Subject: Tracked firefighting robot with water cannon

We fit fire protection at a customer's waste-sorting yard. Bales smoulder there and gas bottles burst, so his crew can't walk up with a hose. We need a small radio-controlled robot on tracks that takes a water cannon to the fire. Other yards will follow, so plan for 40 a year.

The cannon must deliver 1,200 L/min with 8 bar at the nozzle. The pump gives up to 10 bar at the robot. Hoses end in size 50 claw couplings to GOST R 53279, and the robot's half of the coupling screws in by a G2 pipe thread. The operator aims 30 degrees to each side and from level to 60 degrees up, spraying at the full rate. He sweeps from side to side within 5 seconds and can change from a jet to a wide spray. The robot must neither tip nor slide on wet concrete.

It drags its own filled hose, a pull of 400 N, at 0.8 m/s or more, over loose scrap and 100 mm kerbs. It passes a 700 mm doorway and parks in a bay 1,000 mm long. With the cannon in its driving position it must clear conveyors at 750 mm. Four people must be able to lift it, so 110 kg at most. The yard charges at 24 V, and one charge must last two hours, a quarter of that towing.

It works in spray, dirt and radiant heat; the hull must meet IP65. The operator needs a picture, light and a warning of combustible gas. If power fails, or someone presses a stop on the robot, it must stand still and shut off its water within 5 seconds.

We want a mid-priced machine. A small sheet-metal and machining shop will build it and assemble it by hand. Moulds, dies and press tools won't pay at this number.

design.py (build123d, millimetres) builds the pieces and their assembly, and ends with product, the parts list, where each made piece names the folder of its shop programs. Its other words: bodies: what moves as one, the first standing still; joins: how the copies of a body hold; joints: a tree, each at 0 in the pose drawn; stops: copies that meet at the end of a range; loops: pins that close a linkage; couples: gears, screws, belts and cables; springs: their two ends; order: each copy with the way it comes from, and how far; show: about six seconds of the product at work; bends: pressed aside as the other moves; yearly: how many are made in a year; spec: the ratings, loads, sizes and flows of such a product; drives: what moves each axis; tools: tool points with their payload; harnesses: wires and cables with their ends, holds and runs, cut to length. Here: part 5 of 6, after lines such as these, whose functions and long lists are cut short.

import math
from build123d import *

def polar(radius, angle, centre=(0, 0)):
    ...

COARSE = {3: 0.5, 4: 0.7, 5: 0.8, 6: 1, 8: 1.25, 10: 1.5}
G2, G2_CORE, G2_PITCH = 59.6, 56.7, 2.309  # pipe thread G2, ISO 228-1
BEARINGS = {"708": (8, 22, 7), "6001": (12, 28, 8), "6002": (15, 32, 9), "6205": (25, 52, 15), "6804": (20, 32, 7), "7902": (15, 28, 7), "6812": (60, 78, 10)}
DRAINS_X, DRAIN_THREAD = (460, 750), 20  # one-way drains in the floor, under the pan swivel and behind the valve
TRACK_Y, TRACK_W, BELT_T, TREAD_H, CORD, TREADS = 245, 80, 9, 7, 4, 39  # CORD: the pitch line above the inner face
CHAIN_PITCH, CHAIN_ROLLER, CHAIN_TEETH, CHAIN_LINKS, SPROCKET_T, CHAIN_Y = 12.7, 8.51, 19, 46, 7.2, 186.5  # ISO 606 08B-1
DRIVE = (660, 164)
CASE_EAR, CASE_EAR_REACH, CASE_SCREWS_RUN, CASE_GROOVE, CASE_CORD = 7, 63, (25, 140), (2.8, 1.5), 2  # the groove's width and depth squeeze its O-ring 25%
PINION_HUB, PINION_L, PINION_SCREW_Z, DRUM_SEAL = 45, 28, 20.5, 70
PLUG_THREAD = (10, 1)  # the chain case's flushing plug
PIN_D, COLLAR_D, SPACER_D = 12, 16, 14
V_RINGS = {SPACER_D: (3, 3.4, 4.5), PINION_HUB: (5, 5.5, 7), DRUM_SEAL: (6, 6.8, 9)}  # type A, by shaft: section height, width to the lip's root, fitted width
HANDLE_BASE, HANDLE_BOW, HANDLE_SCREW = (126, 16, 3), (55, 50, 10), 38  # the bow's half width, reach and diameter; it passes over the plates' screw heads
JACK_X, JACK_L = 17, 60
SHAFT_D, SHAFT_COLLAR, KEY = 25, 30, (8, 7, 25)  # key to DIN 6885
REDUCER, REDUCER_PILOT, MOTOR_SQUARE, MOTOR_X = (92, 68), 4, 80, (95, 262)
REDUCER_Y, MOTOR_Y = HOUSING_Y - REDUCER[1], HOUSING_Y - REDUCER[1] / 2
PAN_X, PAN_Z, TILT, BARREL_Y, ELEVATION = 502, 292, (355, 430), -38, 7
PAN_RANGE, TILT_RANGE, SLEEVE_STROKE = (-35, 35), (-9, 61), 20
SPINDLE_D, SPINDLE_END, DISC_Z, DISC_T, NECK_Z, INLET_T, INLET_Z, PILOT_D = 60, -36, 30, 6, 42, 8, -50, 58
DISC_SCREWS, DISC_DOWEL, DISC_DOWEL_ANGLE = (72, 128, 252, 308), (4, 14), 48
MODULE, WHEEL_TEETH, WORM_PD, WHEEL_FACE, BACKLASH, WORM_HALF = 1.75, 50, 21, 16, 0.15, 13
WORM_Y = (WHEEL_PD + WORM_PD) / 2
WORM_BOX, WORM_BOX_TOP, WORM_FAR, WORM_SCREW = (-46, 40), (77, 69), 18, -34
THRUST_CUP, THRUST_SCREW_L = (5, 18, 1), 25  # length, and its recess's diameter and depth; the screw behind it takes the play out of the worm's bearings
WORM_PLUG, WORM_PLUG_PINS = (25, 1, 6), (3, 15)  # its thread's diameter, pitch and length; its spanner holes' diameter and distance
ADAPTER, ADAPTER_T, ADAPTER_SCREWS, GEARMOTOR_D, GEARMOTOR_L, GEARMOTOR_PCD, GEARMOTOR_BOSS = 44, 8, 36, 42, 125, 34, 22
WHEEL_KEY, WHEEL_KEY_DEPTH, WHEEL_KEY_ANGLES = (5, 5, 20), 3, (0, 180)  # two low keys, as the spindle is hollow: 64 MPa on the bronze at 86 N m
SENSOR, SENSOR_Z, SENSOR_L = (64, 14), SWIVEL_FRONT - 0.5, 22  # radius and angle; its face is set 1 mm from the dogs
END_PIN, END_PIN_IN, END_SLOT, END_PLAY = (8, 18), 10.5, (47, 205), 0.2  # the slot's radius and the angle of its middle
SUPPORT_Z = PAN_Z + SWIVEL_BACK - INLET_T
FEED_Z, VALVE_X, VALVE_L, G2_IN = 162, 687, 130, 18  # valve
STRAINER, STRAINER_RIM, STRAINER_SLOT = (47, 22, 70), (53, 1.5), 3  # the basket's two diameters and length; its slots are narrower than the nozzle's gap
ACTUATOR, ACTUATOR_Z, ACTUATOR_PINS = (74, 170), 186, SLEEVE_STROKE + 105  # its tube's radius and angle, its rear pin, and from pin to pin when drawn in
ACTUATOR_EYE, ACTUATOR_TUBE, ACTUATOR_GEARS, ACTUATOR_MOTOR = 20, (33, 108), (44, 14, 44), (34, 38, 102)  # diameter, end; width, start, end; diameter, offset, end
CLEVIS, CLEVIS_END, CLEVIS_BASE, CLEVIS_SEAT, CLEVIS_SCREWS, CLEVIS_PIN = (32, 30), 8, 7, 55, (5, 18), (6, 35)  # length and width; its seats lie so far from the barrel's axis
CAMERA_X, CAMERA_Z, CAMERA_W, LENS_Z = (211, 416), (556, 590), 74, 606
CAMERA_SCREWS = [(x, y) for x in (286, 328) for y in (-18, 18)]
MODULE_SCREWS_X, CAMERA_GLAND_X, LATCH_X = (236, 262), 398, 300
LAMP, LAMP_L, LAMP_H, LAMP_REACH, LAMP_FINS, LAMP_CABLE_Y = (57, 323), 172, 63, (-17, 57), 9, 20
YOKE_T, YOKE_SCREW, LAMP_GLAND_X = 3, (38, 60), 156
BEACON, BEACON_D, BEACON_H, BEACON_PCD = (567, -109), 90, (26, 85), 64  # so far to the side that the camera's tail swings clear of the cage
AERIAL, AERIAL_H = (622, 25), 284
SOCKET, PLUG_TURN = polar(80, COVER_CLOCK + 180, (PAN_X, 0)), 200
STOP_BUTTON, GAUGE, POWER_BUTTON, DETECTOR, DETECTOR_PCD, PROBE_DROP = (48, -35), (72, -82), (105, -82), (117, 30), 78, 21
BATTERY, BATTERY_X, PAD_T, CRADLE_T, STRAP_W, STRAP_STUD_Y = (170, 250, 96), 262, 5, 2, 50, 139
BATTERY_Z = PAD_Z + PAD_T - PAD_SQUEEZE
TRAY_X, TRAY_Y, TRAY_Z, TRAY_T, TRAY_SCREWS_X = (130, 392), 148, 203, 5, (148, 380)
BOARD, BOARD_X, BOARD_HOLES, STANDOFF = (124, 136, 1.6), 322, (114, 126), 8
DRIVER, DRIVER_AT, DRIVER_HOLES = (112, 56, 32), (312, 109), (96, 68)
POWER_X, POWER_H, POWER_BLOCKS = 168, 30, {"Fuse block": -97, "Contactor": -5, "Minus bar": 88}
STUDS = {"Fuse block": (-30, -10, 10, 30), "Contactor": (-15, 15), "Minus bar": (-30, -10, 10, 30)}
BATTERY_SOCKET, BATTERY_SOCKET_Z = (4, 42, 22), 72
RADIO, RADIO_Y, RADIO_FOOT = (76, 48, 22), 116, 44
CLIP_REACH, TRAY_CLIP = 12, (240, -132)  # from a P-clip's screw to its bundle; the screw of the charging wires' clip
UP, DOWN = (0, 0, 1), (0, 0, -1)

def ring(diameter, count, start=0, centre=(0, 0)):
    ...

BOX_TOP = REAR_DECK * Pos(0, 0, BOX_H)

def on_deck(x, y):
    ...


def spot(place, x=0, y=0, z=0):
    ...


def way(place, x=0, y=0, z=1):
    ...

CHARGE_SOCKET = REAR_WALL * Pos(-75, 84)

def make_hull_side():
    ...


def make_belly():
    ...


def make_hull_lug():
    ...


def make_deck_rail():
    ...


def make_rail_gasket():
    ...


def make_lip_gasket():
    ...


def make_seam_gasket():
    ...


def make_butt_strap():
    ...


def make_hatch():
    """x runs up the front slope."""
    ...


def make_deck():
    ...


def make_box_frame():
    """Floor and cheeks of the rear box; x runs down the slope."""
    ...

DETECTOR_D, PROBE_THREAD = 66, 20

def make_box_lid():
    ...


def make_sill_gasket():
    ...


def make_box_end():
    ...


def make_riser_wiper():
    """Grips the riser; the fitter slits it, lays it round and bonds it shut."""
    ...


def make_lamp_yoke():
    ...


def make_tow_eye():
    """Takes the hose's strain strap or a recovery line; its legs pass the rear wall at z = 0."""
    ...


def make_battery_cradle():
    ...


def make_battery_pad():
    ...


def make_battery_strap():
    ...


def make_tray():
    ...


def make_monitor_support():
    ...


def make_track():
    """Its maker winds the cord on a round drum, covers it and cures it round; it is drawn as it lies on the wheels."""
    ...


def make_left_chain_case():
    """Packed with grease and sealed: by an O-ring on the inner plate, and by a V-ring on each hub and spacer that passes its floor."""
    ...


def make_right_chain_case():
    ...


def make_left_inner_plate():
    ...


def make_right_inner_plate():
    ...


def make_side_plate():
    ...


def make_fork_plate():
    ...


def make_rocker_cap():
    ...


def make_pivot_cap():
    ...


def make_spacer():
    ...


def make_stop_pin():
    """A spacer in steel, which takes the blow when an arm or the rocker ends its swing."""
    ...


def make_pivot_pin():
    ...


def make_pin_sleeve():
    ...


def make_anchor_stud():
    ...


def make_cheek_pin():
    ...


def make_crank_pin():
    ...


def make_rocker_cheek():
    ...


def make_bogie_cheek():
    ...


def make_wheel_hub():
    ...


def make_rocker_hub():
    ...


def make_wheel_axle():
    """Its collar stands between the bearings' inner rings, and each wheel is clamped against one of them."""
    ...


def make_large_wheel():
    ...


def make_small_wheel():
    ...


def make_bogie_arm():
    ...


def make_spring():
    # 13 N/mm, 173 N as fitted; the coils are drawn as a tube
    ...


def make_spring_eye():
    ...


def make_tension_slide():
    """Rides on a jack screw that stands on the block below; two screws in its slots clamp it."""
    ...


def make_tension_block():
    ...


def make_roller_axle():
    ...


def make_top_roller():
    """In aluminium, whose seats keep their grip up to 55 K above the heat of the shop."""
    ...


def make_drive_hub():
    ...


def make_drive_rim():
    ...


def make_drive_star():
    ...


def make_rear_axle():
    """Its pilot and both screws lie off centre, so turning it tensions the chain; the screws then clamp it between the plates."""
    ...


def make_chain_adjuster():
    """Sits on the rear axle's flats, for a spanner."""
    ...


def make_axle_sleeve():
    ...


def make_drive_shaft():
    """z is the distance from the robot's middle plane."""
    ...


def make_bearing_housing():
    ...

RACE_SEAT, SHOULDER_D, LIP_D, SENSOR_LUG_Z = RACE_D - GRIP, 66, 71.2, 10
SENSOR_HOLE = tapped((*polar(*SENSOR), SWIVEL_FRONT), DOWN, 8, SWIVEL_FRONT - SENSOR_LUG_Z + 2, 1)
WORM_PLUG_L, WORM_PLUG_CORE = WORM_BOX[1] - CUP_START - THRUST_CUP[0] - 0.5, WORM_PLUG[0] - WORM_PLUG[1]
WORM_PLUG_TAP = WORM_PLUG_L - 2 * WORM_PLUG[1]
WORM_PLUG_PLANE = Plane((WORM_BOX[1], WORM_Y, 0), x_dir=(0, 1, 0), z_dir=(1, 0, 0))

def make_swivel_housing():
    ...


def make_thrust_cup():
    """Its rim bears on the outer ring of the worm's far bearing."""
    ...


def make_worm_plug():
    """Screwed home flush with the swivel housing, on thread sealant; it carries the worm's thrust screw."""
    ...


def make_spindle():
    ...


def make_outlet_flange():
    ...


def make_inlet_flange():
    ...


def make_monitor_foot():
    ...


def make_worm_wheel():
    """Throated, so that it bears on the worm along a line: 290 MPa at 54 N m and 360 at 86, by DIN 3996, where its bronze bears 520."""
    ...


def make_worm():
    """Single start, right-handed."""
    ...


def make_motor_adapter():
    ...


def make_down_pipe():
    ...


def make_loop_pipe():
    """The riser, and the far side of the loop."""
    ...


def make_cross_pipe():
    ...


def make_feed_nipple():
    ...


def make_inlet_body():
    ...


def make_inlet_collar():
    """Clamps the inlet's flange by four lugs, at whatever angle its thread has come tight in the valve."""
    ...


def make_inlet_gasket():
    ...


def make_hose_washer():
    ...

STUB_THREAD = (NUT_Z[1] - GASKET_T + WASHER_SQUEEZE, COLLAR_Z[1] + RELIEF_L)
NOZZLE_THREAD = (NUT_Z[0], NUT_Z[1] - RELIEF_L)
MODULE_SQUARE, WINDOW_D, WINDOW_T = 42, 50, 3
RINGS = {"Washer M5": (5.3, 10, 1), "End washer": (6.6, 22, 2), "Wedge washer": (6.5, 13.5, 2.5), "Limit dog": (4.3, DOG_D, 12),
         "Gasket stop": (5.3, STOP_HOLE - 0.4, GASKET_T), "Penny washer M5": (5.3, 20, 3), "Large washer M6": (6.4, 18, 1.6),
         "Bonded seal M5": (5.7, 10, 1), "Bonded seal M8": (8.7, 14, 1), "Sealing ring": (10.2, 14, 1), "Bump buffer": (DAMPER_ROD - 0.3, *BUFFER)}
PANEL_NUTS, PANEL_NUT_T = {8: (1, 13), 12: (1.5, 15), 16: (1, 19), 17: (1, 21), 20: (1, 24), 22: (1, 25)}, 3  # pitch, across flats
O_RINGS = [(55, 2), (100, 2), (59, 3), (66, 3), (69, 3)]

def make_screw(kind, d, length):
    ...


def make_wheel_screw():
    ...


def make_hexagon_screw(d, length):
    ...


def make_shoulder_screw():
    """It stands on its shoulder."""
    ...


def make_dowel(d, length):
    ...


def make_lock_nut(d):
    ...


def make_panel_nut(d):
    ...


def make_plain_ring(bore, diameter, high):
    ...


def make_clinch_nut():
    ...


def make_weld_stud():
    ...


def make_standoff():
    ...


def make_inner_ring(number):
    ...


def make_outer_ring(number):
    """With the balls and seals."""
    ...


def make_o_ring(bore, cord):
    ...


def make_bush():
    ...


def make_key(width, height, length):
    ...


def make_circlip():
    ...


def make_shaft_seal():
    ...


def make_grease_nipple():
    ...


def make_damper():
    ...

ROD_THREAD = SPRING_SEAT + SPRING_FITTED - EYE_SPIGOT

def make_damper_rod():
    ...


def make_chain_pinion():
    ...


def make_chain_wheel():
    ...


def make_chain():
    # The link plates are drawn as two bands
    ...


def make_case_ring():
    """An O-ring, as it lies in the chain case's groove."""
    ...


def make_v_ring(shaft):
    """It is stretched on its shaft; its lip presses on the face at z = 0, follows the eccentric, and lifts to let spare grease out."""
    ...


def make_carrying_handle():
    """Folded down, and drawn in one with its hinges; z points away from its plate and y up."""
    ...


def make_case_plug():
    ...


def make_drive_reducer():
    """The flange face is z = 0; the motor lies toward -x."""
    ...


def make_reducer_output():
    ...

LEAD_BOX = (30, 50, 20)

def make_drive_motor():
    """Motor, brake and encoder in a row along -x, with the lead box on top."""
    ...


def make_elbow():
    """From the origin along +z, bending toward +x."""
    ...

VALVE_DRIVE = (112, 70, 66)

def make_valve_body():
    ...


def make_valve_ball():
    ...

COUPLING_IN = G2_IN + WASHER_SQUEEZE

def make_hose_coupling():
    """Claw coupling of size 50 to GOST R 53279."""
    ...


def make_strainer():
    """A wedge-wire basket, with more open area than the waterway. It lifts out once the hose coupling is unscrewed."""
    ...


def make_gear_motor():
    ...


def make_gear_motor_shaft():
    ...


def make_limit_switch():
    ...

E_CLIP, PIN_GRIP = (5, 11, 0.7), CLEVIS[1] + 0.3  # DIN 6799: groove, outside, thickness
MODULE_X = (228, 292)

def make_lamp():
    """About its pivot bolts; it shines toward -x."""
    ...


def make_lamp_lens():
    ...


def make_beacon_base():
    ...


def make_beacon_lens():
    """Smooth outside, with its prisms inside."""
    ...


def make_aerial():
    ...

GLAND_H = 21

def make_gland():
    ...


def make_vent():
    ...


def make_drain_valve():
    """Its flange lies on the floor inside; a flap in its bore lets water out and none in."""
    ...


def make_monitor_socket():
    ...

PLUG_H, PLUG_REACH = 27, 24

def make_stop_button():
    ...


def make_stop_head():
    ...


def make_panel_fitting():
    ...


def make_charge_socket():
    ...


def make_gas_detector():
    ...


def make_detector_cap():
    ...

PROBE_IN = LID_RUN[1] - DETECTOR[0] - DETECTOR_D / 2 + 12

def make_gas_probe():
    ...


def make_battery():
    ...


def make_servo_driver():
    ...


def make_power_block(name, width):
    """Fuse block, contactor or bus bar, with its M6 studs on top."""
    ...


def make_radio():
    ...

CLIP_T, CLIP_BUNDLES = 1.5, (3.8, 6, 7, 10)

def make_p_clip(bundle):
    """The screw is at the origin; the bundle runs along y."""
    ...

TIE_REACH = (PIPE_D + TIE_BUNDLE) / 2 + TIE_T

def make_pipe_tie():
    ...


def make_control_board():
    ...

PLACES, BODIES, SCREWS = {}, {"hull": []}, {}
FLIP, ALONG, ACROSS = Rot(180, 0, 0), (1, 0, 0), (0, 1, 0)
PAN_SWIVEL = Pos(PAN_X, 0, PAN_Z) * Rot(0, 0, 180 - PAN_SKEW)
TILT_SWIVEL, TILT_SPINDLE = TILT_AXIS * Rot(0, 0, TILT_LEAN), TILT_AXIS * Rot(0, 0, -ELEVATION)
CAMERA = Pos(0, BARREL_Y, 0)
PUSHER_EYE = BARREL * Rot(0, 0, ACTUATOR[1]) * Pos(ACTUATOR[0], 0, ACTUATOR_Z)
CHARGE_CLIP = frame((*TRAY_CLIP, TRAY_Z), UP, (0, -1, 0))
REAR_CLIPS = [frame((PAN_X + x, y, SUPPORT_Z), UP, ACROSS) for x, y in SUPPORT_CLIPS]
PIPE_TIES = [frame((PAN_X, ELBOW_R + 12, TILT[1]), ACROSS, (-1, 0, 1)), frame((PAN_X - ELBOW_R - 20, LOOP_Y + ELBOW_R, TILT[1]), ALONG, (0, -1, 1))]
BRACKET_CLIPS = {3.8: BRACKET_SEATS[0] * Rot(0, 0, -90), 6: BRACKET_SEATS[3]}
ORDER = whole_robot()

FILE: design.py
# ======== Wiring
# Rails: BAT+ 24 V from the pack; MAIN+ behind the 70 A fuse; DRIVE+ behind the contactor, to the servo drivers, each set to draw 30 A at most; +24V behind a 10 A fuse, to the board;
#   CHARGE+ behind a 10 A fuse of its own, to the charging socket. The pack stands at 29.4 V when full, and its plug, under the hatch, isolates it.
#   On the board: ON 24 V 3 A behind the power button; STOP behind the stop button; VMOT 24 V 8 A behind relay K1; +12V 1 A and +5V 1 A from converters that bear 42 V, and +3V3.
#   None of these leaves the hull. Lamp (F2, 2.5 A), beacon (F3, 0.5 A), gas detector (F4, 0.25 A) and tilt sensor (F5, 0.25 A) each have a fast fuse; camera (U10) and
#   tilt encoder (U11) each have a short-proof converter, behind F6 (0.5 A); the signals from outside are clamped. So a burnt lead leaves radio and processor running.
# Track motors, with their brakes and encoders: a servo driver each, on CAN from J2. Pan motor, encoder, limit switch and valve: bridges U5 and U6, J3.
# Tilt motor, encoder, limit switch, nozzle actuator and camera: bridges U7 and U8, J4. Buttons, gauge, gas detector and beacon: J5. Lamp: J6. Radio: J7.
# The stop button drops the contactor and K1, so every drive loses its supply, the brakes fall in and the valve's spring shuts off the water.
# The video signal travels in 75 ohm coax from camera to radio. The monitor's loom and the lamp's lead are sleeved in silicone-coated glass fibre, against radiant heat.
SOCKETS = {
    "J1": ["+24V", "GND", "STOP", "+24V", "GND", "COIL"],
    "J2": ["CAN_H", "CAN_L", "GND", "STOP"] * 2,
    "J3": ["PAN_A", "PAN_B", "+5V", "GND", "PAN_ENC_A", "PAN_ENC_B", "ON", "GND", "PAN_LIMIT", "VALVE_A", "VALVE_B", None],
    "J4": ["TILT_A", "TILT_B", "+5V_TILT", "GND", "TILT_ENC_A", "TILT_ENC_B", "+24V_TILT", "GND", "TILT_LIMIT", "NOZZLE_A", "NOZZLE_B", "+12V_CAMERA", "GND", "VIDEO", "GND", None],
    "J5": ["FUSED", "ON", "ON", "STOP", "ON", "GND", "+24V_GAS", "GND", "GAS", "+24V_BEACON", "BEACON", None, None, None],
    "J6": ["+24V_LAMP", "LAMP"],
    "J7": ["+12V", "GND", "RADIO_TX", "RADIO_RX", "VIDEO", "GND"],
}
AMPS = {"+24V": 4, "FUSED": 1.5, "PAN_A": 2.5, "PAN_B": 2.5, "TILT_A": 2, "TILT_B": 2, "ON": 0.5, "GND": 0.5, "+12V": 0.5, "STOP": 0.3, "COIL": 0.3,
        "VALVE_A": 0.7, "VALVE_B": 0.7, "NOZZLE_A": 0.7, "NOZZLE_B": 0.7, "+12V_CAMERA": 0.3, "+24V_BEACON": 0.3, "+24V_GAS": 0.1, "+24V_TILT": 0.1}
AHEAD, LEFT = (-1, 0, 0), (0, -1, 0)
DRIVER_FRONT, DRIVER_REAR, TERMINAL_Z, STUD_Z = DRIVER_AT[0] - DRIVER[0] / 2, DRIVER_AT[0] + DRIVER[0] / 2, TRAY_Z + 17, TRAY_Z + POWER_H


def end(on, by, at, out, **words):
    return {"on": on, "by": by, "at": at, "out": out, **words}


def on_board(ref, **words):
    return {"board": "Control board-1", "ref": ref, **words}


def on_stud(block, k, angle, layer=0):
    return end(f"{block}-1", "ring M6", (POWER_X, POWER_BLOCKS[block] + STUDS[block][k], STUD_Z + 1.5 * layer), (*polar(1, angle), 0), row=UP)


def in_clip(bundle, number, place):
    return {"by": f"P-clip {bundle}-{number}", "at": spot(place, CLIP_REACH, 0, bundle / 2 + CLIP_T), "along": way(place, 0, 1, 0)}


def in_gland(number, place):
    return {"by": f"Gland-{number}", "at": spot(place, z=GLAND_H / 2 - 4), "along": way(place)}


def fan_out(ref, source, size="AWG22", **takers):
    """Wires from a socket's pins, in their order, to ends that take so many each."""
    pins = [f"{name}.{k + 1}" for name, count in takers.items() for k in range(count)]
    colour = lambda net: "black" if net == "GND" else "red" if net in ("ON", "FUSED") or net[0] == "+" else "blue" if net[-2:] in ("_B", "_L") else "white"
    return [[net, f"{source}.{k + 1}", pin, f"{size} silicone {colour(net)}", AMPS.get(net, 0.2)] for k, (net, pin) in enumerate(zip(SOCKETS[ref], pins))]


def video_lead(ref, source, taker, pin):
    """Its screen takes the pin after the signal's."""
    first = SOCKETS[ref].index("VIDEO") + 1
    return [{"kind": "coax RG179", "d": 2.5, "from": source, "to": taker,
             "cores": [["VIDEO", str(first), str(pin), "white", 0.1], ["GND", str(first + 1), str(pin + 1), "black", 0.1]]}]


def power_lead(name, net, amps, first, second, length, *points):
    return {"name": name, "after": "@tray", "ends": {"a": first, "b": second}, "runs": [["a", length, *points, "b"]],
            "wires": [[net, "a.1", "b.1", f"10 mm2 silicone {'black' if net == 'GND' else 'red'}", amps]]}


def swivel_ends(joint, number, place, side):
    """The leads of a swivel's motor and limit switch."""
    tail = place * Pos(WORM_BOX[0] - ADAPTER_T - GEARMOTOR_L + 12, WORM_Y)
    return {"motor": end(f"{joint} motor-1", "lead", spot(tail, *(GEARMOTOR_D / 2 * v for v in side)), way(tail, *side)),
            "limit": end(f"Limit switch-{number}", "lead", spot(place, *polar(*SENSOR), SENSOR_Z - SENSOR_L), way(place, z=-1))}


def track_motor_leads(number, side):
    motor, driver, x, y = f"Drive motor-{number}", f"Servo driver-{number}", DRIVE[0] - MOTOR_X[0] - 30 - LEAD_BOX[0] / 2, side * DRIVER_AT[1]
    z, hand = DRIVE[1] + MOTOR_SQUARE / 2 + 10, "Left" if side < 0 else "Right"
    signals = ["ENC_5V", "ENC_0V", "DATA+", "DATA-", "BRAKE+", "BRAKE-"]
    return [{"name": f"{hand} motor phases", "after": "@tray",
             "ends": {"motor": end(motor, "lead", (x, side * MOTOR_Y + 9, z), AHEAD, row=ACROSS), "driver": end(driver, "ferrule", (DRIVER_REAR, y + 10, TERMINAL_Z), ALONG, row=ACROSS, pitch=9)},
             "runs": [["motor", 153, "driver"]],
             "wires": [[f"{hand.upper()}_{phase}", f"motor.{k}", f"driver.{k}", f"6 mm2 silicone {colour}", 30] for k, phase, colour in zip((1, 2, 3), "UVW", ("yellow", "green", "blue"))]},
            {"name": f"{hand} encoder and brake", "after": "@tray",
             "ends": {"motor": end(motor, "lead", (x, side * MOTOR_Y - 17, z), AHEAD), "driver": end(driver, "JST XH 6", (DRIVER_REAR, y - 18, TERMINAL_Z), ALONG, row=UP)},
             "runs": [["motor", 153, "driver"]],
             "cables": [{"kind": "6x0.25 screened cable", "d": 5.8, "from": "motor", "to": "driver",
                         "cores": [[f"{hand.upper()}_{net}", str(k), str(k), colour, 0.5] for k, (net, colour) in enumerate(zip(signals, ("red", "black", "white", "blue", "brown", "grey")), 1)]}]}]


def driver_terminal(number, y):
    return end(f"Servo driver-{number}", "ferrule", (DRIVER_FRONT, (2 * number - 3) * DRIVER_AT[1] + y, TERMINAL_Z), AHEAD)


def under_lid(copy, by, at, depth, **words):
    return end(copy, by, spot(BOX_TOP, *at, -depth), way(BOX_TOP, z=-1), row=ACROSS, **words)


PLUG = on_deck(*SOCKET) * Rot(0, 0, PLUG_TURN)
HARNESSES = [
    {"name": "Battery lead", "after": "@tray",
     "ends": {"pack": end("Battery-1", "SB50", (BATTERY_X - BATTERY[0] / 2 - BATTERY_SOCKET[0], 0, BATTERY_Z + BATTERY_SOCKET_Z), AHEAD, row=ACROSS, amps=80),
              "plus": on_stud("Fuse block", 2, 180), "minus": on_stud("Minus bar", 2, 180)},
     "runs": [["pack", 175, (100, -50, 200), "plus"], ["pack", 185, (100, 55, 200), "minus"]],
     "wires": [["BAT+", "pack.1", "plus.1", "10 mm2 silicone red", 68], ["GND", "pack.2", "minus.1", "10 mm2 silicone black", 68]]},
    power_lead("Fuse link", "MAIN+", 60, on_stud("Fuse block", 3, 180), on_stud("Contactor", 0, 180), 90, (128, -44, 237)),
    power_lead("Left plus", "DRIVE+", 30, on_stud("Contactor", 1, -30), driver_terminal(1, -9), 160, (208, -75, 228)),
    power_lead("Right plus", "DRIVE+", 30, on_stud("Contactor", 1, 40, 1), driver_terminal(2, -9), 125, (215, 65, 218)),
    power_lead("Left minus", "GND", 30, on_stud("Minus bar", 1, -20), driver_terminal(1, 9), 220, (222, 20, 243), (222, -70, 228)),
    power_lead("Right minus", "GND", 30, on_stud("Minus bar", 3, 0), driver_terminal(2, 9), 77),
    *track_motor_leads(1, -1),
    *track_motor_leads(2, 1),
    {"name": "Board supply", "after": "@tray",
     "ends": {"board": on_board("J1"), "fuse": on_stud("Fuse block", 1, 0), "minus": on_stud("Minus bar", 2, 0, 1),
              "coil": end("Contactor-1", "lead", (POWER_X + 16, POWER_BLOCKS["Contactor"] - 12, STUD_Z), UP)},
     "holds": {"fork": {"at": (232, -25, 272), "along": ALONG}},
     "runs": [{"via": ["board", 65, "fork"], "cover": "braid"}, ["fork", 115, (200, -75, 262), "fuse"], ["fork", 155, (203, 60, 265), "minus"], ["fork", 75, "coil"]],
     "wires": [[net, f"board.{k + 1}", pin, f"0.75 mm2 silicone {colour}", amps] for k, (net, pin, colour, amps) in enumerate(zip(
         SOCKETS["J1"], ("fuse.1", "minus.1", "coil.1", "fuse.1", "minus.1", "coil.2"), ("red", "black", "white", "red", "black", "blue"), (4, 4, 0.3) * 2))]},
    {"name": "Driver bus", "after": "@tray",
     "ends": {"board": on_board("J2"), **{name: end(f"Servo driver-{k + 1}", "JST XH 4", (DRIVER_AT[0] - 12, (2 * k - 1) * DRIVER_AT[1], TRAY_Z + DRIVER[2]), UP, row=ALONG)
                                          for k, name in enumerate(("left", "right"))}},
     "runs": [{"via": ["board", 200, (298, -30, 262), "left"], "cover": "twisted"}, {"via": ["board", 100, "right"], "cover": "twisted"}],
     "wires": fan_out("J2", "board", "AWG24", left=4, right=4)},
    {"name": "Rear loom", "after": "@monitor base",
     "ends": {"drives": on_board("J3"), "panel": on_board("J5"), **swivel_ends("Pan", 1, PAN_SWIVEL, ACROSS),
              "valve": end("Valve-1", "lead", (VALVE_X - 30, -VALVE_DRIVE[1] / 2, FEED_Z + 85), LEFT),
              "fuse": on_stud("Fuse block", 0, 0), "minus": on_stud("Minus bar", 0, -35),
              "charger": end("Charge socket-1", "solder", spot(CHARGE_SOCKET, z=-16), AHEAD, row=ACROSS, pitch=6),
              "power": under_lid("Power button-1", "spade 2.8", POWER_BUTTON, 22, pitch=8), "stop": under_lid("Stop button-1", "solder", STOP_BUTTON, 28, pitch=6),
              "gauge": under_lid("Charge gauge-1", "JST PH 2", GAUGE, 22),
              "gas": end("Gas detector-1", "JST XH 3", spot(BOX_TOP, DETECTOR[0], DETECTOR[1] - DETECTOR_D / 2, -26), LEFT, row=way(BOX_TOP)),
              "beacon": end("Beacon-1", "JST XH 2", spot(on_deck(*BEACON)), DOWN, row=ALONG)},
     "holds": {"tray": in_clip(7, 1, CHARGE_CLIP), "front": in_clip(10, 1, REAR_CLIPS[0]), "rear": in_clip(10, 2, REAR_CLIPS[1]), "fork": {"at": (690, -120, 280), "along": (1, 0, 0.3)}},
     "runs": [["drives", 103, "front"], ["panel", 128, "front"], ["front", 115, (435, -70, 278), "limit"], {"via": ["front", 146, "rear"], "cover": "braid"}, ["rear", 100, "motor"],
              ["rear", 128, "valve"], ["rear", 175, (615, -120, 295), "beacon"], {"via": ["rear", 125, "fork"], "cover": "braid"},
              ["fork", 90, "power"], ["fork", 122, "stop"], ["fork", 90, "gauge"], ["fork", 152, "gas"],
              ["fuse", 75, "tray"], ["minus", 255, (212, 0, 254), (205, -100, 250), "tray"], {"via": ["tray", 230, (360, -146, 228), "front"], "cover": "braid"}, ["rear", 205, (690, -85, 255), "charger"]],
     "wires": fan_out("J3", "drives", motor=6, limit=3, valve=2) + fan_out("J5", "panel", "AWG24", power=2, stop=2, gauge=2, gas=3, beacon=2)
              + [["CHARGE+", "fuse.1", "charger.1", "1.5 mm2 silicone red", 8], ["GND", "minus.1", "charger.2", "1.5 mm2 silicone black", 8]]},
    {"name": "Radio lead", "after": "@monitor base",
     "ends": {"board": on_board("J7"), "radio": end("Radio-1", "JST XH 6", (PAN_X - RADIO[0] / 2, RADIO_Y, SUPPORT_Z + 14), AHEAD, row=ACROSS, keyed="blue housing and label")},
     "runs": [{"via": ["board", 145, "radio"], "cover": "braid"}],
     "wires": fan_out("J7", "board", "AWG24", radio=4), "cables": video_lead("J7", "board", "radio", 5)},
    {"name": "Aerial lead", "after": "@monitor base",
     "ends": {"radio": end("Radio-1", "SMA", (PAN_X + RADIO[0] / 2, RADIO_Y, SUPPORT_Z + 14), ALONG), "aerial": end("Aerial-1", "SMA", spot(on_deck(*AERIAL), z=-12), DOWN)},
     "runs": [["radio", 195, (625, 90, 275), "aerial"]],
     "cables": [{"kind": "coax RG316", "d": 2.5, "from": "radio", "to": "aerial", "amps": 0.2}]},
    {"name": "Lamp lead", "after": "Gland-1",
     "ends": {"lamp": end("Lamp-1", "lead", (LAMP[0] + LAMP_REACH[1] - LAMP_H / 2, LAMP_CABLE_Y, LAMP[1] + LAMP_H / 2 + 6), (0.6, 0, 0.8)), "board": on_board("J6", fitted_in_place=True)},
     "holds": {"gland": in_gland(1, on_deck(LAMP_GLAND_X, LAMP_CABLE_Y))},
     "runs": [{"via": ["lamp", 118, (120, LAMP_CABLE_Y, 365), "gland"], "cover": "sleeve"}, ["gland", 175, (215, 25, 270), "board"]],
     "cables": [{"kind": "2x0.75 silicone cable", "d": 5.2, "from": "board", "to": "lamp", "cores": [["+24V_LAMP", "1", "1", "red", 1.5], ["LAMP", "2", "2", "black", 1.5]]}]},
    {"name": "Socket tail", "after": "Panel nut M17-1",
     "ends": {"board": on_board("J4"), "socket": end("Monitor socket-1", "lead", spot(PLUG, z=-12), DOWN)},
     "runs": [{"via": ["socket", 190, (425, 50, 290), "board"], "cover": "braid"}],
     "wires": fan_out("J4", "board", socket=13), "cables": video_lead("J4", "board", "socket", 14)},
    {"name": "Monitor loom", "after": "Monitor plug-1",
     "ends": {"plug": end("Monitor socket-1", "M17 17", spot(PLUG, PLUG_REACH, 0, PLUG_H), way(PLUG, *ALONG), drawn="Monitor plug-1"),
              **swivel_ends("Tilt", 2, TILT_SWIVEL, DOWN),
              "nozzle": end("Nozzle actuator-1", "lead", spot(PUSHER_EYE, *polar(ACTUATOR_GEARS[0] / 2, -100), ACTUATOR_GEARS[1] + 7), way(PUSHER_EYE, *polar(1, -100), -1)),
              "camera": end("Camera module-1", "M8 4", (MODULE_X[1], BARREL_Y, LENS_Z), ALONG, fitted_in_place=True)},
     "holds": {**{name: {"by": f"Pipe tie-{k + 1}", "at": spot(PIPE_TIES[k], TIE_REACH), "along": way(PIPE_TIES[k])} for k, name in enumerate(("cross", "loop"))},
               "clip": in_clip(6, 1, BRACKET_CLIPS[6]), "front": in_clip(3.8, 1, BRACKET_CLIPS[3.8]), "gland": in_gland(2, CAMERA * Pos(CAMERA_GLAND_X, 0, CAMERA_Z[0]) * FLIP)},
     "runs": [{"via": via, "cover": "sleeve"} for via in (
         ["plug", 205, (412, 35, 378), (425, 2, 398), (458, 10, 440), "cross", 100, "loop", 230, (385, 80, 515), "clip", 150, (355, -48, 503), "gland", 108, "camera"],
         ["loop", 100, "limit"], ["loop", 300, (330, 125, 475), (240, 105, 420), "motor"], ["clip", 70, (332, -40, 546), "front", 168, "nozzle"])],
     "wires": fan_out("J4", "plug", motor=6, limit=3, nozzle=2, camera=2), "cables": video_lead("J4", "plug", "camera", 3)},
]


# ======== The product
STEEL, SHAFT_STEEL, STAINLESS, ALUMINIUM, SHEET = "mild steel S235", "alloy steel 42CrMo4", "stainless steel 304", "aluminium 6061-T6", "aluminium 5052-H32"
BLACK, RED, DARK = "#15161a paint", "#b3121f paint", "#26272b anodised"
MADE = [
    (STEEL, BLACK, ["Belly", "Hull side", "Hull lug", "Battery cradle", "Lamp yoke", "Camera bracket", "Far bracket"]),
    (STEEL, "zinc steel", ["Battery strap"]),
    (SHAFT_STEEL, "zinc steel", ["Pivot pin", "Stop pin", "Anchor stud", "Rear axle", "Roller axle", "Wheel axle", "Cheek pin", "Crank pin", "Drive shaft"]),
    (SHAFT_STEEL, "steel", ["Worm", "Thrust cup"]),
    ("spring steel", "blackened steel", ["Spring"]),
    (SHEET, BLACK, ["Deck", "Hatch", "Box frame", "Box lid", "Box end", "Riser cover"]),
    (SHEET, "aluminium", ["Tray"]),
    (ALUMINIUM, RED, ["Side plate", "Fork plate"]),
    (ALUMINIUM, DARK, ["Left inner plate", "Right inner plate", "Rocker cheek", "Bogie cheek", "Bogie arm", "Drive hub", "Drive rim", "Swivel housing", "Motor adapter",
                       "Tension slide", "Tension block", "Top roller", "Left chain case", "Right chain case", "Worm plug"]),
    (ALUMINIUM, "aluminium", ["Deck rail", "Butt strap", "Monitor support", "Spacer", "Pin sleeve", "Axle sleeve", "Wheel hub", "Rocker hub", "Spring eye", "Bearing housing", "Rocker cap",
                              "Pivot cap", "Nozzle body", "Nozzle band", "Nozzle sleeve", "Actuator clevis", "Baffle", "Straightener", "Inlet collar"]),
    (ALUMINIUM, "#8a8560 hard anodised", ["Inlet body"]),
    (STAINLESS, "stainless steel", ["Monitor foot", "Down pipe", "Loop pipe", "Cross pipe", "Feed nipple", "Spindle", "Outlet flange", "Inlet flange", "Barrel stub", "Stem",
                                    "Chain adjuster", "Fog ring", "Cage foot", "Cage bar", "Cage bow", "Cage ring", "Tow eye"]),
    ("PA6", "#17181b plastic", ["Large wheel", "Small wheel", "Drive star"]),
    ("foam", "black rubber", ["Rail gasket", "Lip gasket", "Seam gasket", "Sill gasket", "Inlet gasket", "Battery pad"]),
    ("rubber EPDM", "black rubber", ["Hose washer", "Riser wiper"]),
    ("FR4", "green plastic", ["Control board"]),
]


def thread(male, d, start, end, pitch=None):
    """Ends are points, or heights on the piece's axis."""
    start, end = ((0, 0, p) if isinstance(p, (int, float)) else p for p in (start, end))
    return {"male": male, "d": d, "pitch": pitch or COARSE[d], "from": start, "to": end}


def bought(name, material, finish, grams, *threads):
    return {"bought": name, "material": material, "finish": finish, "grams": grams, **({"threads": list(threads)} if threads else {})}


TRACK_DRIVE = "brushless servo gear motor 24 V 750 W 3000 rpm with brake, encoder and 20:1 right-angle hollow-shaft reducer"
PAN_DRIVE = "planetary gear motor 42 mm 24 V 60 W, 150 rpm, 3 N m, with encoder, IP65"
TILT_DRIVE = "planetary gear motor 42 mm 24 V 45 W, 110 rpm, 2.7 N m, with encoder, IP65"
PUSHER = f"linear actuator 24 V 15 W, 600 N, {SLEEVE_STROKE} mm stroke, {ACTUATOR_PINS} mm between pins, motor beside the tube, eyes turned 90 degrees, with end switches, IP66"
BALL_VALVE = "spring-return electric actuator 24 V 15 W, normally closed, shuts in 3 s without power, on a full-bore ball valve G2, PN16"
CAMERA_HOUSING = "outdoor CCTV housing 256 mm, die-cast aluminium, with toughened window and two toggle catches"
OIL_DAMPER = "oil damper 16 mm with spring seat, 28 mm stroke, rod end M8"
WORK_LAMP, WARNING_LAMP = "LED light bar 24 V 36 W, IP67", "LED beacon 24 V 6 W, amber, IP65"
STOP_SWITCH, GAS_HEAD = "emergency stop switch 16 mm, 1 NC, 24 V 3 A, IP65", "combustible gas transmitter 24 V 2 W, 4 to 20 mA, IP66"
PIECES = {name: {"folder": name.lower().replace(" ", "_"), "material": material, "finish": finish} for material, finish, names in MADE for name in names}

PIECES["Swivel housing"]["threads"] = [thread(False, 8, SENSOR_HOLE["at"], (*polar(*SENSOR), SENSOR_LUG_Z), SENSOR_HOLE["pitch"]),
                                       thread(False, WORM_PLUG[0], *(spot(WORM_PLUG_PLANE.location, z=z) for z in (0, -WORM_PLUG_TAP)), WORM_PLUG[1])]
PIECES["Worm plug"]["threads"] = [thread(True, WORM_PLUG[0], 0, -WORM_PLUG[2], WORM_PLUG[1]), thread(False, 6, 0, -WORM_PLUG_L)]
PIECES["Barrel stub"]["threads"] = [thread(True, G2, *STUB_THREAD, G2_PITCH)]
PIECES["Nozzle body"]["threads"] = [thread(False, G2, *NOZZLE_THREAD, G2_PITCH)]
PIECES |= SCREWS
PIECES |= {f"Bearing {number} {part}": {"bought": f"BEARING {number}"} for number in BEARINGS for part in ("inner", "outer")}
PIECES |= {f"Bearing {number} {part}": bought("angular contact ball bearing {}A, {} x {} x {}".format(number, *BEARINGS[number]), "steel", "steel", grams)
           for number in ("708", "7902") for part, grams in (("inner", 5), ("outer", 9))}  # face to face, for the worm's thrust of 1,200 N
PIECES |= {f"O-ring {bore}x{cord}": {"bought": f"ORING {bore}x{cord}", "material": "rubber NBR"} for bore, cord in O_RINGS}
PIECES |= {f"V-ring {shaft}": bought(f"V-ring seal VA-{shaft}, NBR", "rubber NBR", "black rubber", shaft // 8) for shaft in V_RINGS}
PIECES |= {f"Panel nut M{d}": bought(f"thin panel nut M{d}x{pitch}", "brass", "nickel", d // 5, thread(False, d, 0, PANEL_NUT_T, pitch)) for d, (pitch, across) in PANEL_NUTS.items()}
PIECES |= {f"P-clip {d}": bought(f"P-clip {d} mm, band 12 wide, silicone-lined stainless steel, M4", "stainless steel", "stainless steel", 5) for d in CLIP_BUNDLES}
PIECES |= {
    "Bearing 6812 inner": bought("ball bearing 6812-2RS, 60 x 78 x 10", "stainless steel", "steel", 35),
    "Bearing 6812 outer": bought("ball bearing 6812-2RS, 60 x 78 x 10", "stainless steel", "steel", 70),
    "Track": bought(f"endless rubber robot track {TRACK_W} x 50.3 x {TREADS} with centre lugs, flame-retardant CR on covered aramid cord, 20 kN, cured round", "rubber CR", "black rubber", 2600),
    "Pipe tie": bought("ball-lock cable tie 300 x 4.6, stainless steel, in a silicone sleeve", "stainless steel", "black rubber", 5),
    "Wheel screw": bought("flanged socket button screw M8 x 12, flange 17.8, with locking patch", "stainless steel", "stainless steel", 9, thread(True, 8, 0, -12)),
    "Carrying handle": bought("folding carrying handle {} x {}, bow {} mm, free to swing, two holes M5".format(*HANDLE_BASE[:2], HANDLE_BOW[2]), "stainless steel", "stainless steel", 210),
    "Clinch nut": {"bought": "CLINCH M5"},
    "Jack screw": {"bought": f"ISO4017 M6x{JACK_L}", "finish": "stainless steel"},
    "Nose screw": {"bought": "ISO4017 M5x16", "finish": "stainless steel"},
    "Shoulder screw": bought("pan head shoulder screw DIN 923 M6 x 5", "stainless steel", "stainless steel", 6, thread(True, 6, 0, -9)),
    "End pin": {"bought": "ISO2338 {}x{}".format(*END_PIN), "finish": "stainless steel"},
    "Disc dowel": {"bought": "ISO2338 {}x{}".format(*DISC_DOWEL), "finish": "stainless steel"},
    "Lock nut M5": {"bought": "ISO7040 M5"},
    "Lock nut M6": {"bought": "ISO7040 M6"},
    "Washer M5": {"bought": "ISO7089 M5"},
    "Bonded seal M5": bought("bonded seal M5, 5.7 x 10 x 1, nitrile lip", "stainless steel", "stainless steel", 0.4),
    "Bonded seal M8": bought("bonded seal M8, 8.7 x 14 x 1, nitrile lip", "stainless steel", "stainless steel", 0.6),
    "End washer": bought("large washer DIN 440 M6, 22 x 2", "stainless steel", "stainless steel", 5),
    "Wedge washer": bought("wedge-locking washer pair M6, 13.5 x 2.5", "steel", "zinc steel", 3),
    "Clevis pin": bought("grooved clevis pin {} x {}".format(*CLEVIS_PIN), "stainless steel", "stainless steel", 9),
    "E-clip": {"bought": f"DIN6799 {E_CLIP[0]}", "finish": "stainless steel"},
    "Guide ring": bought("slit piston guide ring 75 x 72 x 9.5, carbon-filled PTFE", "PTFE", "black plastic", 11) | {"flexible": True},
    "Limit dog": bought("spacer sleeve 4.3 x 8 x 12", "steel", "zinc steel", 3),
    "Gasket stop": bought("spacer washer 5.3 x 10 x 2", "stainless steel", "stainless steel", 1),
    "Penny washer M5": bought("thick penny washer M5, 20 x 3", "stainless steel", "stainless steel", 7),
    "Large washer M6": bought("large washer DIN 9021 M6, 18 x 1.6", "stainless steel", "stainless steel", 3),
    "Weld stud": bought("weld stud M6 x 12, ISO 13918 PT", "steel", "zinc steel", 3, thread(True, 6, 0, 12)),
    "Standoff": bought("male-female hexagon standoff M3 x 8 + 5", "brass", "brass", 2, thread(True, 3, 0, -5), thread(False, 3, STANDOFF, STANDOFF - 6)),
    "Bush": bought("flanged sintered bush 12 x 18 x 12, flange 24 x 3", "sintered bronze", "bronze", 15),
    "Drive key": bought("parallel key DIN6885 A 8 x 7 x 25", "steel", "steel", 10),
    "Wheel key": bought("parallel key DIN6885 A 5 x 5 x 20", "steel", "steel", 4),
    "Worm wheel": bought(f"throated worm wheel, module {MODULE}, {WHEEL_TEETH} teeth, right hand, CuSn12Ni, bored {SPINDLE_D} with two keyways", "bronze", "bronze", 490),
    "Circlip": bought("shaft circlip DIN 471 60 x 2", "spring steel", "blackened steel", 13) | {"flexible": True},
    "Shaft seal": bought("rotary shaft seal 30 x 47 x 7, type A", "rubber NBR", "black rubber", 12),
    "Case ring": bought(f"O-ring 215 x {CASE_CORD}, NBR 70", "rubber NBR", "black rubber", 3),
    "Case plug": bought("screw plug DIN 908 M{} x {}".format(*PLUG_THREAD), "stainless steel", "stainless steel", 7, thread(True, PLUG_THREAD[0], 0, -8, PLUG_THREAD[1])),
    "Sealing ring": bought("sealing ring DIN 7603 A 10 x 14 x 1", "aluminium", "aluminium", 0.2),
    "Grease nipple": bought("grease nipple M6, DIN 71412 A", "steel", "zinc steel", 3, thread(True, 6, 0, -5)),
    "Damper": bought(OIL_DAMPER, "aluminium", DARK, 65),
    "Damper rod": bought(OIL_DAMPER, "steel", "chrome", 25, thread(True, 8, ROD_THREAD, ROD_THREAD + 10)),
    "Bump buffer": bought("bump buffer 7.7 x 14 x 12, polyurethane 90 Shore A", "rubber PU", "black rubber", 2),
    "Chain": bought(f"roller chain 08B-1, {CHAIN_LINKS} links with connecting link", "steel", "blackened steel", 405),
    "Chain pinion": bought(f"sprocket 08B-1, {CHAIN_TEETH} hardened teeth, bore 25 with keyway", "steel", "blackened steel", 380,
                           thread(False, 6, (0, PINION_HUB / 2, PINION_SCREW_Z), (0, SHAFT_D / 2, PINION_SCREW_Z))),
    "Chain wheel": bought(f"plate sprocket 08B-1, {CHAIN_TEETH} hardened teeth, bore 38, 4 holes", "steel", "blackened steel", 180),
    "Drive motor": bought(TRACK_DRIVE, "aluminium", DARK, 3000),
    "Drive reducer": bought(TRACK_DRIVE, "aluminium", "aluminium", 2000),
    "Reducer output": bought(TRACK_DRIVE, "steel", "steel", 600),
    "Pan motor": bought(PAN_DRIVE, "steel", "#7d8187 paint", 700, *(thread(False, 4, (*p, 0), (*p, -9)) for p in ring(GEARMOTOR_PCD, 4))),
    "Pan motor shaft": bought(PAN_DRIVE, "steel", "steel", 12),
    "Tilt motor": bought(TILT_DRIVE, "steel", "#7d8187 paint", 700, *(thread(False, 4, (*p, 0), (*p, -9)) for p in ring(GEARMOTOR_PCD, 4))),
    "Tilt motor shaft": bought(TILT_DRIVE, "steel", "steel", 12),
    "Limit switch": bought("inductive proximity sensor M8x1, 22 long, range 2 mm, 24 V NPN, IP67", "stainless steel", "stainless steel", 8, thread(True, 8, 0, -SENSOR_L, 1)),
    "Nozzle actuator": bought(PUSHER, "aluminium", "aluminium", 660),
    "Actuator rod": bought(PUSHER, "stainless steel", "stainless steel", 90),
    "Elbow": bought("butt-weld elbow 2 inch, 90 degrees, short radius, schedule 10S, ASME B16.9", STAINLESS, "stainless steel", 320),
    "Valve": bought(BALL_VALVE, STAINLESS, "stainless steel", 2900,
                    *(thread(False, G2, (k * VALVE_L / 2, 0, 0), (k * (VALVE_L / 2 - G2_IN - 2), 0, 0), G2_PITCH) for k in (-1, 1))),
    "Valve ball": bought(BALL_VALVE, STAINLESS, "stainless steel", 500),
    "Strainer": bought(f"conical wedge-wire strainer basket DN50, {STRAINER[2]} long, slots {STRAINER_SLOT} mm", STAINLESS, "stainless steel", 55),
    "Hose coupling": bought("claw hose coupling size 50 with male G2, GOST R 53279", "aluminium", "aluminium", 280, thread(True, G2, 0, -COUPLING_IN, G2_PITCH)),
    "Camera module": bought("sealed block camera 12 V 3 W with lens and M8 socket, IP67", "aluminium", "black plastic", 160,
                            *(thread(False, 3, (x, 0, LENS_Z - MODULE_SQUARE / 2), (x, 0, LENS_Z - MODULE_SQUARE / 2 + 6)) for x in MODULE_SCREWS_X)),
    "Camera body": bought(CAMERA_HOUSING, "aluminium", "#b9c0c6 paint", 300, *(thread(False, 4, (*p, CAMERA_Z[0]), (*p, CAMERA_Z[0] + 11)) for p in CAMERA_SCREWS)),
    "Camera hood": bought(CAMERA_HOUSING, "aluminium", "#a9bedb paint", 270),
    "Camera catch": bought(CAMERA_HOUSING, "stainless steel", "stainless steel", 10),
    "Camera window": bought(CAMERA_HOUSING, "glass", "clear", 15),
    "Lamp": bought(WORK_LAMP, "aluminium", BLACK, 650, *(thread(False, 8, (0, k * LAMP_L / 2, 0), (0, k * (LAMP_L / 2 - 15), 0)) for k in (-1, 1))),
    "Lamp lens": bought(WORK_LAMP, "PC", "clear", 30),
    "Beacon": bought(WARNING_LAMP, "ABS", "black plastic", 160, *(thread(False, 4, (*p, 0), (*p, 12)) for p in ring(BEACON_PCD, 3, 90))),
    "Beacon lens": bought(WARNING_LAMP, "PC", "#ff6a10 plastic", 60),
    "Aerial": bought("whip aerial 433 MHz with loading coil, bulkhead M12", "steel", "black plastic", 45, thread(True, 12, 0, -12, 1.5)),
    "Gland": bought("brass cable gland M12 x 1.5, cable 3 to 6.5 mm, silicone seal, IP68", "brass", "nickel", 14, thread(True, 12, 0, -8, 1.5)),
    "Vent": bought("membrane vent plug M12 x 1.5, IP68", "stainless steel", "blackened steel", 12, thread(True, 12, 0, -8, 1.5)),
    "Drain valve": bought("one-way enclosure drain M20 x 1, bore 14, IP67", "stainless steel", "stainless steel", 18, thread(True, DRAIN_THREAD, 0, -8, 1)),
    "Monitor socket": bought("circular panel socket M17, 17 poles, IP67", "brass", "nickel", 20, thread(True, 17, 0, -12, 1), thread(True, 17, 4, 12, 1)),
    "Monitor plug": bought("angled circular plug M17, 17 poles, IP67", "brass", "black plastic", 45, thread(False, 17, 4, 12.5, 1)),
    "Charge socket": bought("charging socket M20, 2 poles, 10 A, with cap, IP67", "PA6", "black plastic", 25, thread(True, 20, 0, -16, 1)),
    "Stop button": bought(STOP_SWITCH, "stainless steel", "stainless steel", 30, thread(True, 16, 0, -28, 1)),
    "Stop head": bought(STOP_SWITCH, "PC", "#d8202a plastic", 8),
    "Charge gauge": bought("battery gauge 24 V 0.2 W, 22 mm, IP65", "PC", "black plastic", 18, thread(True, 22, 0, -22, 1)),
    "Power button": bought("latching push switch 22 mm, 24 V 3 A, IP65", "PC", "black plastic", 25, thread(True, 22, 0, -22, 1)),
    "Gas detector": bought(GAS_HEAD, "aluminium", "aluminium", 380, *(thread(False, 4, (*p, 0), (*p, 9)) for p in ring(DETECTOR_PCD, 3, 60)),
                           thread(False, PROBE_THREAD, (DETECTOR_D / 2, 0, -PROBE_DROP), (DETECTOR_D / 2 - 14, 0, -PROBE_DROP), 1.5)),
    "Detector cap": bought(GAS_HEAD, "aluminium", "#1753a6 paint", 170),
    "Gas probe": bought("catalytic gas sensor head M20 x 1.5", "stainless steel", "stainless steel", 140, thread(True, PROBE_THREAD, 0, -PROBE_IN, 1.5)),
    "Battery": bought("lithium-ion battery pack 24 V 34 Ah, 100 A, with protection board, thermistor and SB50 socket, IP67", "ABS", "#24508f plastic", 5500),
    "Servo driver": bought("brushless servo driver 24 V 40 A, 80 A peak, CAN, brake output", "aluminium", DARK, 320),
    "Radio": bought("data and video radio 12 V 6 W", "aluminium", "aluminium", 130),
}
for block, name, grams in (("Fuse block", "fuse block 32 V with bolt-down fuses, one of 70 A and two of 10 A", 90), ("Contactor", "contactor 100 A, coil 24 V 6 W", 260), ("Minus bar", "bus bar 150 A with four M6 studs", 90)):
    PIECES[block] = bought(name, "PA6", "black plastic", grams, *(thread(True, 6, (0, y, POWER_H), (0, y, POWER_H + 12)) for y in STUDS[block]))


def copies(name, piece):
    return [place * piece for place in PLACES[name]]


if __name__ == "__main__":
    assembly = Compound(children=[
        *copies("Belly", make_belly()),  # Belly
        *copies("Clinch nut", make_clinch_nut()),  # Clinch nut
        *copies("Hull side", make_hull_side()),  # Hull side
        *copies("Hull lug", make_hull_lug()),  # Hull lug
        *copies("Tow eye", make_tow_eye()),  # Tow eye
        *copies("Battery cradle", make_battery_cradle()),  # Battery cradle
        *copies("Weld stud", make_weld_stud()),  # Weld stud
        *copies("Drain valve", make_drain_valve()),  # Drain valve
        *copies("Panel nut M20", make_panel_nut(20)),  # Panel nut M20
        *copies("Left inner plate", make_left_inner_plate()),  # Left inner plate
        *copies("Pivot pin", make_pivot_pin()),  # Pivot pin
        *copies("Countersunk screw M8x20", make_screw("Countersunk", 8, 20)),  # Countersunk screw M8x20
        *copies("Anchor stud", make_anchor_stud()),  # Anchor stud
        *copies("Rear axle", make_rear_axle()),  # Rear axle
        *copies("Chain adjuster", make_chain_adjuster()),  # Chain adjuster
        *copies("Wheel screw", make_wheel_screw()),  # Wheel screw
        *copies("Grease nipple", make_grease_nipple()),  # Grease nipple
        *copies("Sealing ring", make_plain_ring(*RINGS["Sealing ring"])),  # Sealing ring
        *copies("Case plug", make_case_plug()),  # Case plug
        *copies("Tension block", make_tension_block()),  # Tension block
        *copies("Countersunk screw M5x16", make_screw("Countersunk", 5, 16)),  # Countersunk screw M5x16
        *copies("Tension slide", make_tension_slide()),  # Tension slide
        *copies("Roller axle", make_roller_axle()),  # Roller axle
        *copies("Jack screw", make_hexagon_screw(6, JACK_L)),  # Jack screw
        *copies("Wedge washer", make_plain_ring(*RINGS["Wedge washer"])),  # Wedge washer
        *copies("Cap screw M6x20", make_screw("Cap", 6, 20)),  # Cap screw M6x20
        *copies("Stop pin", make_stop_pin()),  # Stop pin
        *copies("Spacer", make_spacer()),  # Spacer
        *copies("Bonded seal M8", make_plain_ring(*RINGS["Bonded seal M8"])),  # Bonded seal M8
        *copies("Button screw M8x25", make_screw("Button", 8, 25)),  # Button screw M8x25
        *copies("Bearing housing", make_bearing_housing()),  # Bearing housing
        *copies("Bearing 6205 outer", make_outer_ring("6205")),  # Bearing 6205 outer
        *copies("Bearing 6205 inner", make_inner_ring("6205")),  # Bearing 6205 inner
        *copies("Drive shaft", make_drive_shaft()),  # Drive shaft
        *copies("Shaft seal", make_shaft_seal()),  # Shaft seal
        *copies("Drive key", make_key(*KEY)),  # Drive key
        *copies("Drive reducer", make_drive_reducer()),  # Drive reducer
        *copies("Reducer output", make_reducer_output()),  # Reducer output
        *copies("Drive motor", make_drive_motor()),  # Drive motor
        *copies("Cap screw M6x80", make_screw("Cap", 6, 80)),  # Cap screw M6x80
        *copies("O-ring 100x2", make_o_ring(100, 2)),  # O-ring 100x2
        *copies("Countersunk screw M8x25", make_screw("Countersunk", 8, 25)),  # Countersunk screw M8x25
        *copies("Drive hub", make_drive_hub()),  # Drive hub
        *copies("Bearing 6002 outer", make_outer_ring("6002")),  # Bearing 6002 outer
        *copies("Bearing 6002 inner", make_inner_ring("6002")),  # Bearing 6002 inner
        *copies("Left chain case", make_left_chain_case()),  # Left chain case
        *copies("V-ring 70", make_v_ring(DRUM_SEAL)),  # V-ring 70
        *copies("V-ring 45", make_v_ring(PINION_HUB)),  # V-ring 45
        *copies("V-ring 14", make_v_ring(SPACER_D)),  # V-ring 14
        *copies("Case ring", make_case_ring()),  # Case ring
        *copies("Chain wheel", make_chain_wheel()),  # Chain wheel
        *copies("Button screw M6x20", make_screw("Button", 6, 20)),  # Button screw M6x20
        *copies("Chain pinion", make_chain_pinion()),  # Chain pinion
        *copies("Chain", make_chain()),  # Chain
        *copies("Cap screw M5x20", make_screw("Cap", 5, 20)),  # Cap screw M5x20
        *copies("Set screw M6x10", make_screw("Set", 6, 10)),  # Set screw M6x10
        *copies("Drive star", make_drive_star()),  # Drive star
        *copies("Axle sleeve", make_axle_sleeve()),  # Axle sleeve
        *copies("Bogie arm", make_bogie_arm()),  # Bogie arm
        *copies("Bush", make_bush()),  # Bush
        *copies("Damper", make_damper()),  # Damper
        *copies("Damper rod", make_damper_rod()),  # Damper rod
        *copies("Bump buffer", make_plain_ring(*RINGS["Bump buffer"])),  # Bump buffer
        *copies("Spring", make_spring()),  # Spring
        *copies("Spring eye", make_spring_eye()),  # Spring eye
        *copies("Crank pin", make_crank_pin()),  # Crank pin
        *copies("Cheek pin", make_cheek_pin()),  # Cheek pin
        *copies("Bogie cheek", make_bogie_cheek()),  # Bogie cheek
        *copies("Wheel hub", make_wheel_hub()),  # Wheel hub
        *copies("Bearing 6001 outer", make_outer_ring("6001")),  # Bearing 6001 outer
        *copies("Bearing 6001 inner", make_inner_ring("6001")),  # Bearing 6001 inner
        *copies("Wheel axle", make_wheel_axle()),  # Wheel axle
        *copies("Small wheel", make_small_wheel()),  # Small wheel
        *copies("Button screw M6x16", make_screw("Button", 6, 16)),  # Button screw M6x16
        *copies("Top roller", make_top_roller()),  # Top roller
        *copies("End washer", make_plain_ring(*RINGS["End washer"])),  # End washer
        *copies("Button screw M6x12", make_screw("Button", 6, 12)),  # Button screw M6x12
        *copies("Rocker cheek", make_rocker_cheek()),  # Rocker cheek
        *copies("Rocker hub", make_rocker_hub()),  # Rocker hub
        *copies("Large wheel", make_large_wheel()),  # Large wheel
        *copies("Pin sleeve", make_pin_sleeve()),  # Pin sleeve
        *copies("Track", make_track()),  # Track
        *copies("Drive rim", make_drive_rim()),  # Drive rim
        *copies("Cap screw M6x55", make_screw("Cap", 6, 55)),  # Cap screw M6x55
        *copies("Side plate", make_side_plate()),  # Side plate
        *copies("Fork plate", make_fork_plate()),  # Fork plate
        *copies("Bearing 6804 outer", make_outer_ring("6804")),  # Bearing 6804 outer
        *copies("Bearing 6804 inner", make_inner_ring("6804")),  # Bearing 6804 inner
        *copies("Rocker cap", make_rocker_cap()),  # Rocker cap
        *copies("Pivot cap", make_pivot_cap()),  # Pivot cap
        *copies("Large washer M6", make_plain_ring(*RINGS["Large washer M6"])),  # Large washer M6
        *copies("Carrying handle", make_carrying_handle()),  # Carrying handle
        *copies("Button screw M5x8", make_screw("Button", 5, 8)),  # Button screw M5x8
        *copies("Vent", make_vent()),  # Vent
        *copies("Panel nut M12", make_panel_nut(12)),  # Panel nut M12
        *copies("Bonded seal M5", make_plain_ring(*RINGS["Bonded seal M5"])),  # Bonded seal M5
        *copies("Button screw M5x12", make_screw("Button", 5, 12)),  # Button screw M5x12
        *copies("Lock nut M5", make_lock_nut(5)),  # Lock nut M5
        *copies("Right inner plate", make_right_inner_plate()),  # Right inner plate
        *copies("Right chain case", make_right_chain_case()),  # Right chain case
        *copies("Charge socket", make_charge_socket()),  # Charge socket
        *copies("Battery pad", make_battery_pad()),  # Battery pad
        *copies("Battery", make_battery()),  # Battery
        *copies("Battery strap", make_battery_strap()),  # Battery strap
        *copies("Lock nut M6", make_lock_nut(6)),  # Lock nut M6
        *copies("Shoulder screw", make_shoulder_screw()),  # Shoulder screw
        *copies("Tray", make_tray()),  # Tray
        *copies("Fuse block", make_power_block("Fuse block", 24)),  # Fuse block
        *copies("Contactor", make_power_block("Contactor", 44)),  # Contactor
        *copies("Minus bar", make_power_block("Minus bar", 24)),  # Minus bar
        *copies("Servo driver", make_servo_driver()),  # Servo driver
        *copies("P-clip 7", make_p_clip(7)),  # P-clip 7
        *copies("Button screw M4x8", make_screw("Button", 4, 8)),  # Button screw M4x8
        *copies("Standoff", make_standoff()),  # Standoff
        *copies("Control board", make_control_board()),  # Control board
        *copies("Button screw M3x6", make_screw("Button", 3, 6)),  # Button screw M3x6
        *copies("Monitor foot", make_monitor_foot()),  # Monitor foot
        *copies("Down pipe", make_down_pipe()),  # Down pipe
        *copies("Elbow", make_elbow()),  # Elbow
        *copies("Feed nipple", make_feed_nipple()),  # Feed nipple
        *copies("Valve", make_valve_body()),  # Valve
        *copies("Valve ball", make_valve_ball()),  # Valve ball
        *copies("O-ring 59x3", make_o_ring(59, 3)),  # O-ring 59x3
        *copies("Swivel housing", make_swivel_housing()),  # Swivel housing
        *copies("Set screw M6x25", make_screw("Set", 6, THRUST_SCREW_L)),  # Set screw M6x25
        *copies("Thrust cup", make_thrust_cup()),  # Thrust cup
        *copies("Worm plug", make_worm_plug()),  # Worm plug
        *copies("Bearing 708 outer", make_outer_ring("708")),  # Bearing 708 outer
        *copies("Bearing 708 inner", make_inner_ring("708")),  # Bearing 708 inner
        *copies("Bearing 6812 outer", make_outer_ring("6812")),  # Bearing 6812 outer
        *copies("Bearing 6812 inner", make_inner_ring("6812")),  # Bearing 6812 inner
        *copies("Spindle", make_spindle()),  # Spindle
        *copies("Disc dowel", make_dowel(*DISC_DOWEL)),  # Disc dowel
        *copies("O-ring 66x3", make_o_ring(66, 3)),  # O-ring 66x3
        *copies("Wheel key", make_key(*WHEEL_KEY)),  # Wheel key
        *copies("Worm wheel", make_worm_wheel()),  # Worm wheel
        *copies("Circlip", make_circlip()),  # Circlip
        *copies("Worm", make_worm()),  # Worm
        *copies("Bearing 7902 outer", make_outer_ring("7902")),  # Bearing 7902 outer
        *copies("Bearing 7902 inner", make_inner_ring("7902")),  # Bearing 7902 inner
        *copies("Pan motor", make_gear_motor()),  # Pan motor
        *copies("Pan motor shaft", make_gear_motor_shaft()),  # Pan motor shaft
        *copies("Motor adapter", make_motor_adapter()),  # Motor adapter
        *copies("Countersunk screw M4x16", make_screw("Countersunk", 4, 16)),  # Countersunk screw M4x16
        *copies("Cap screw M4x16", make_screw("Cap", 4, 16)),  # Cap screw M4x16
        *copies("Set screw M4x6", make_screw("Set", 4, 6)),  # Set screw M4x6
        *copies("Limit switch", make_limit_switch()),  # Limit switch
        *copies("Panel nut M8", make_panel_nut(8)),  # Panel nut M8
        *copies("End pin", make_dowel(*END_PIN)),  # End pin
        *copies("Limit dog", make_plain_ring(*RINGS["Limit dog"])),  # Limit dog
        *copies("Button screw M4x20", make_screw("Button", 4, 20)),  # Button screw M4x20
        *copies("Cap screw M5x16", make_screw("Cap", 5, 16)),  # Cap screw M5x16
        *copies("Monitor support", make_monitor_support()),  # Monitor support
        *copies("Cap screw M8x16", make_screw("Cap", 8, 16)),  # Cap screw M8x16
        *copies("Radio", make_radio()),  # Radio
        *copies("P-clip 10", make_p_clip(10)),  # P-clip 10
        *copies("Button screw M4x10", make_screw("Button", 4, 10)),  # Button screw M4x10
        *copies("Inlet gasket", make_inlet_gasket()),  # Inlet gasket
        *copies("Inlet body", make_inlet_body()),  # Inlet body
        *copies("Inlet collar", make_inlet_collar()),  # Inlet collar
        *copies("Penny washer M5", make_plain_ring(*RINGS["Penny washer M5"])),  # Penny washer M5
        *copies("Button screw M5x16", make_screw("Button", 5, 16)),  # Button screw M5x16
        *copies("Hose washer", make_hose_washer()),  # Hose washer
        *copies("Strainer", make_strainer()),  # Strainer
        *copies("Hose coupling", make_hose_coupling()),  # Hose coupling
        *copies("Deck rail", make_deck_rail()),  # Deck rail
        *copies("Rail gasket", make_rail_gasket()),  # Rail gasket
        *copies("Gasket stop", make_plain_ring(*RINGS["Gasket stop"])),  # Gasket stop
        *copies("Lip gasket", make_lip_gasket()),  # Lip gasket
        *copies("Deck", make_deck()),  # Deck
        *copies("Box frame", make_box_frame()),  # Box frame
        *copies("Sill gasket", make_sill_gasket()),  # Sill gasket
        *copies("Butt strap", make_butt_strap()),  # Butt strap
        *copies("Seam gasket", make_seam_gasket()),  # Seam gasket
        *copies("Countersunk screw M4x12", make_screw("Countersunk", 4, 12)),  # Countersunk screw M4x12
        *copies("Aerial", make_aerial()),  # Aerial
        *copies("Monitor socket", make_monitor_socket()),  # Monitor socket
        *copies("Panel nut M17", make_panel_nut(17)),  # Panel nut M17
        *copies("Beacon", make_beacon_base()),  # Beacon
        *copies("Beacon lens", make_beacon_lens()),  # Beacon lens
        *copies("Button screw M4x12", make_screw("Button", 4, 12)),  # Button screw M4x12
        *copies("Hatch", make_hatch()),  # Hatch
        *copies("Lamp yoke", make_lamp_yoke()),  # Lamp yoke
        *copies("Nose screw", make_hexagon_screw(5, 16)),  # Nose screw
        *copies("Button screw M5x10", make_screw("Button", 5, 10)),  # Button screw M5x10
        *copies("Lamp", make_lamp()),  # Lamp
        *copies("Lamp lens", make_lamp_lens()),  # Lamp lens
        *copies("Button screw M8x16", make_screw("Button", 8, 16)),  # Button screw M8x16
        *copies("Gland", make_gland()),  # Gland
        *copies("Box lid", make_box_lid()),  # Box lid
        *copies("Box end", make_box_end()),  # Box end
        *copies("Stop button", make_stop_button()),  # Stop button
        *copies("Stop head", make_stop_head()),  # Stop head
        *copies("Panel nut M16", make_panel_nut(16)),  # Panel nut M16
        *copies("Charge gauge", make_panel_fitting()),  # Charge gauge
        *copies("Panel nut M22", make_panel_nut(22)),  # Panel nut M22
        *copies("Power button", make_panel_fitting()),  # Power button
        *copies("Gas detector", make_gas_detector()),  # Gas detector
        *copies("Detector cap", make_detector_cap()),  # Detector cap
        *copies("Gas probe", make_gas_probe()),  # Gas probe
        *copies("Outlet flange", make_outlet_flange()),  # Outlet flange
        *copies("Loop pipe", make_loop_pipe()),  # Loop pipe
        *copies("Cross pipe", make_cross_pipe()),  # Cross pipe
        *copies("Inlet flange", make_inlet_flange()),  # Inlet flange
        *copies("O-ring 55x2", make_o_ring(55, 2)),  # O-ring 55x2
        *copies("Pipe tie", make_pipe_tie()),  # Pipe tie
        *copies("Tilt motor", make_gear_motor()),  # Tilt motor
        *copies("Tilt motor shaft", make_gear_motor_shaft()),  # Tilt motor shaft
        *copies("Riser wiper", make_riser_wiper()),  # Riser wiper
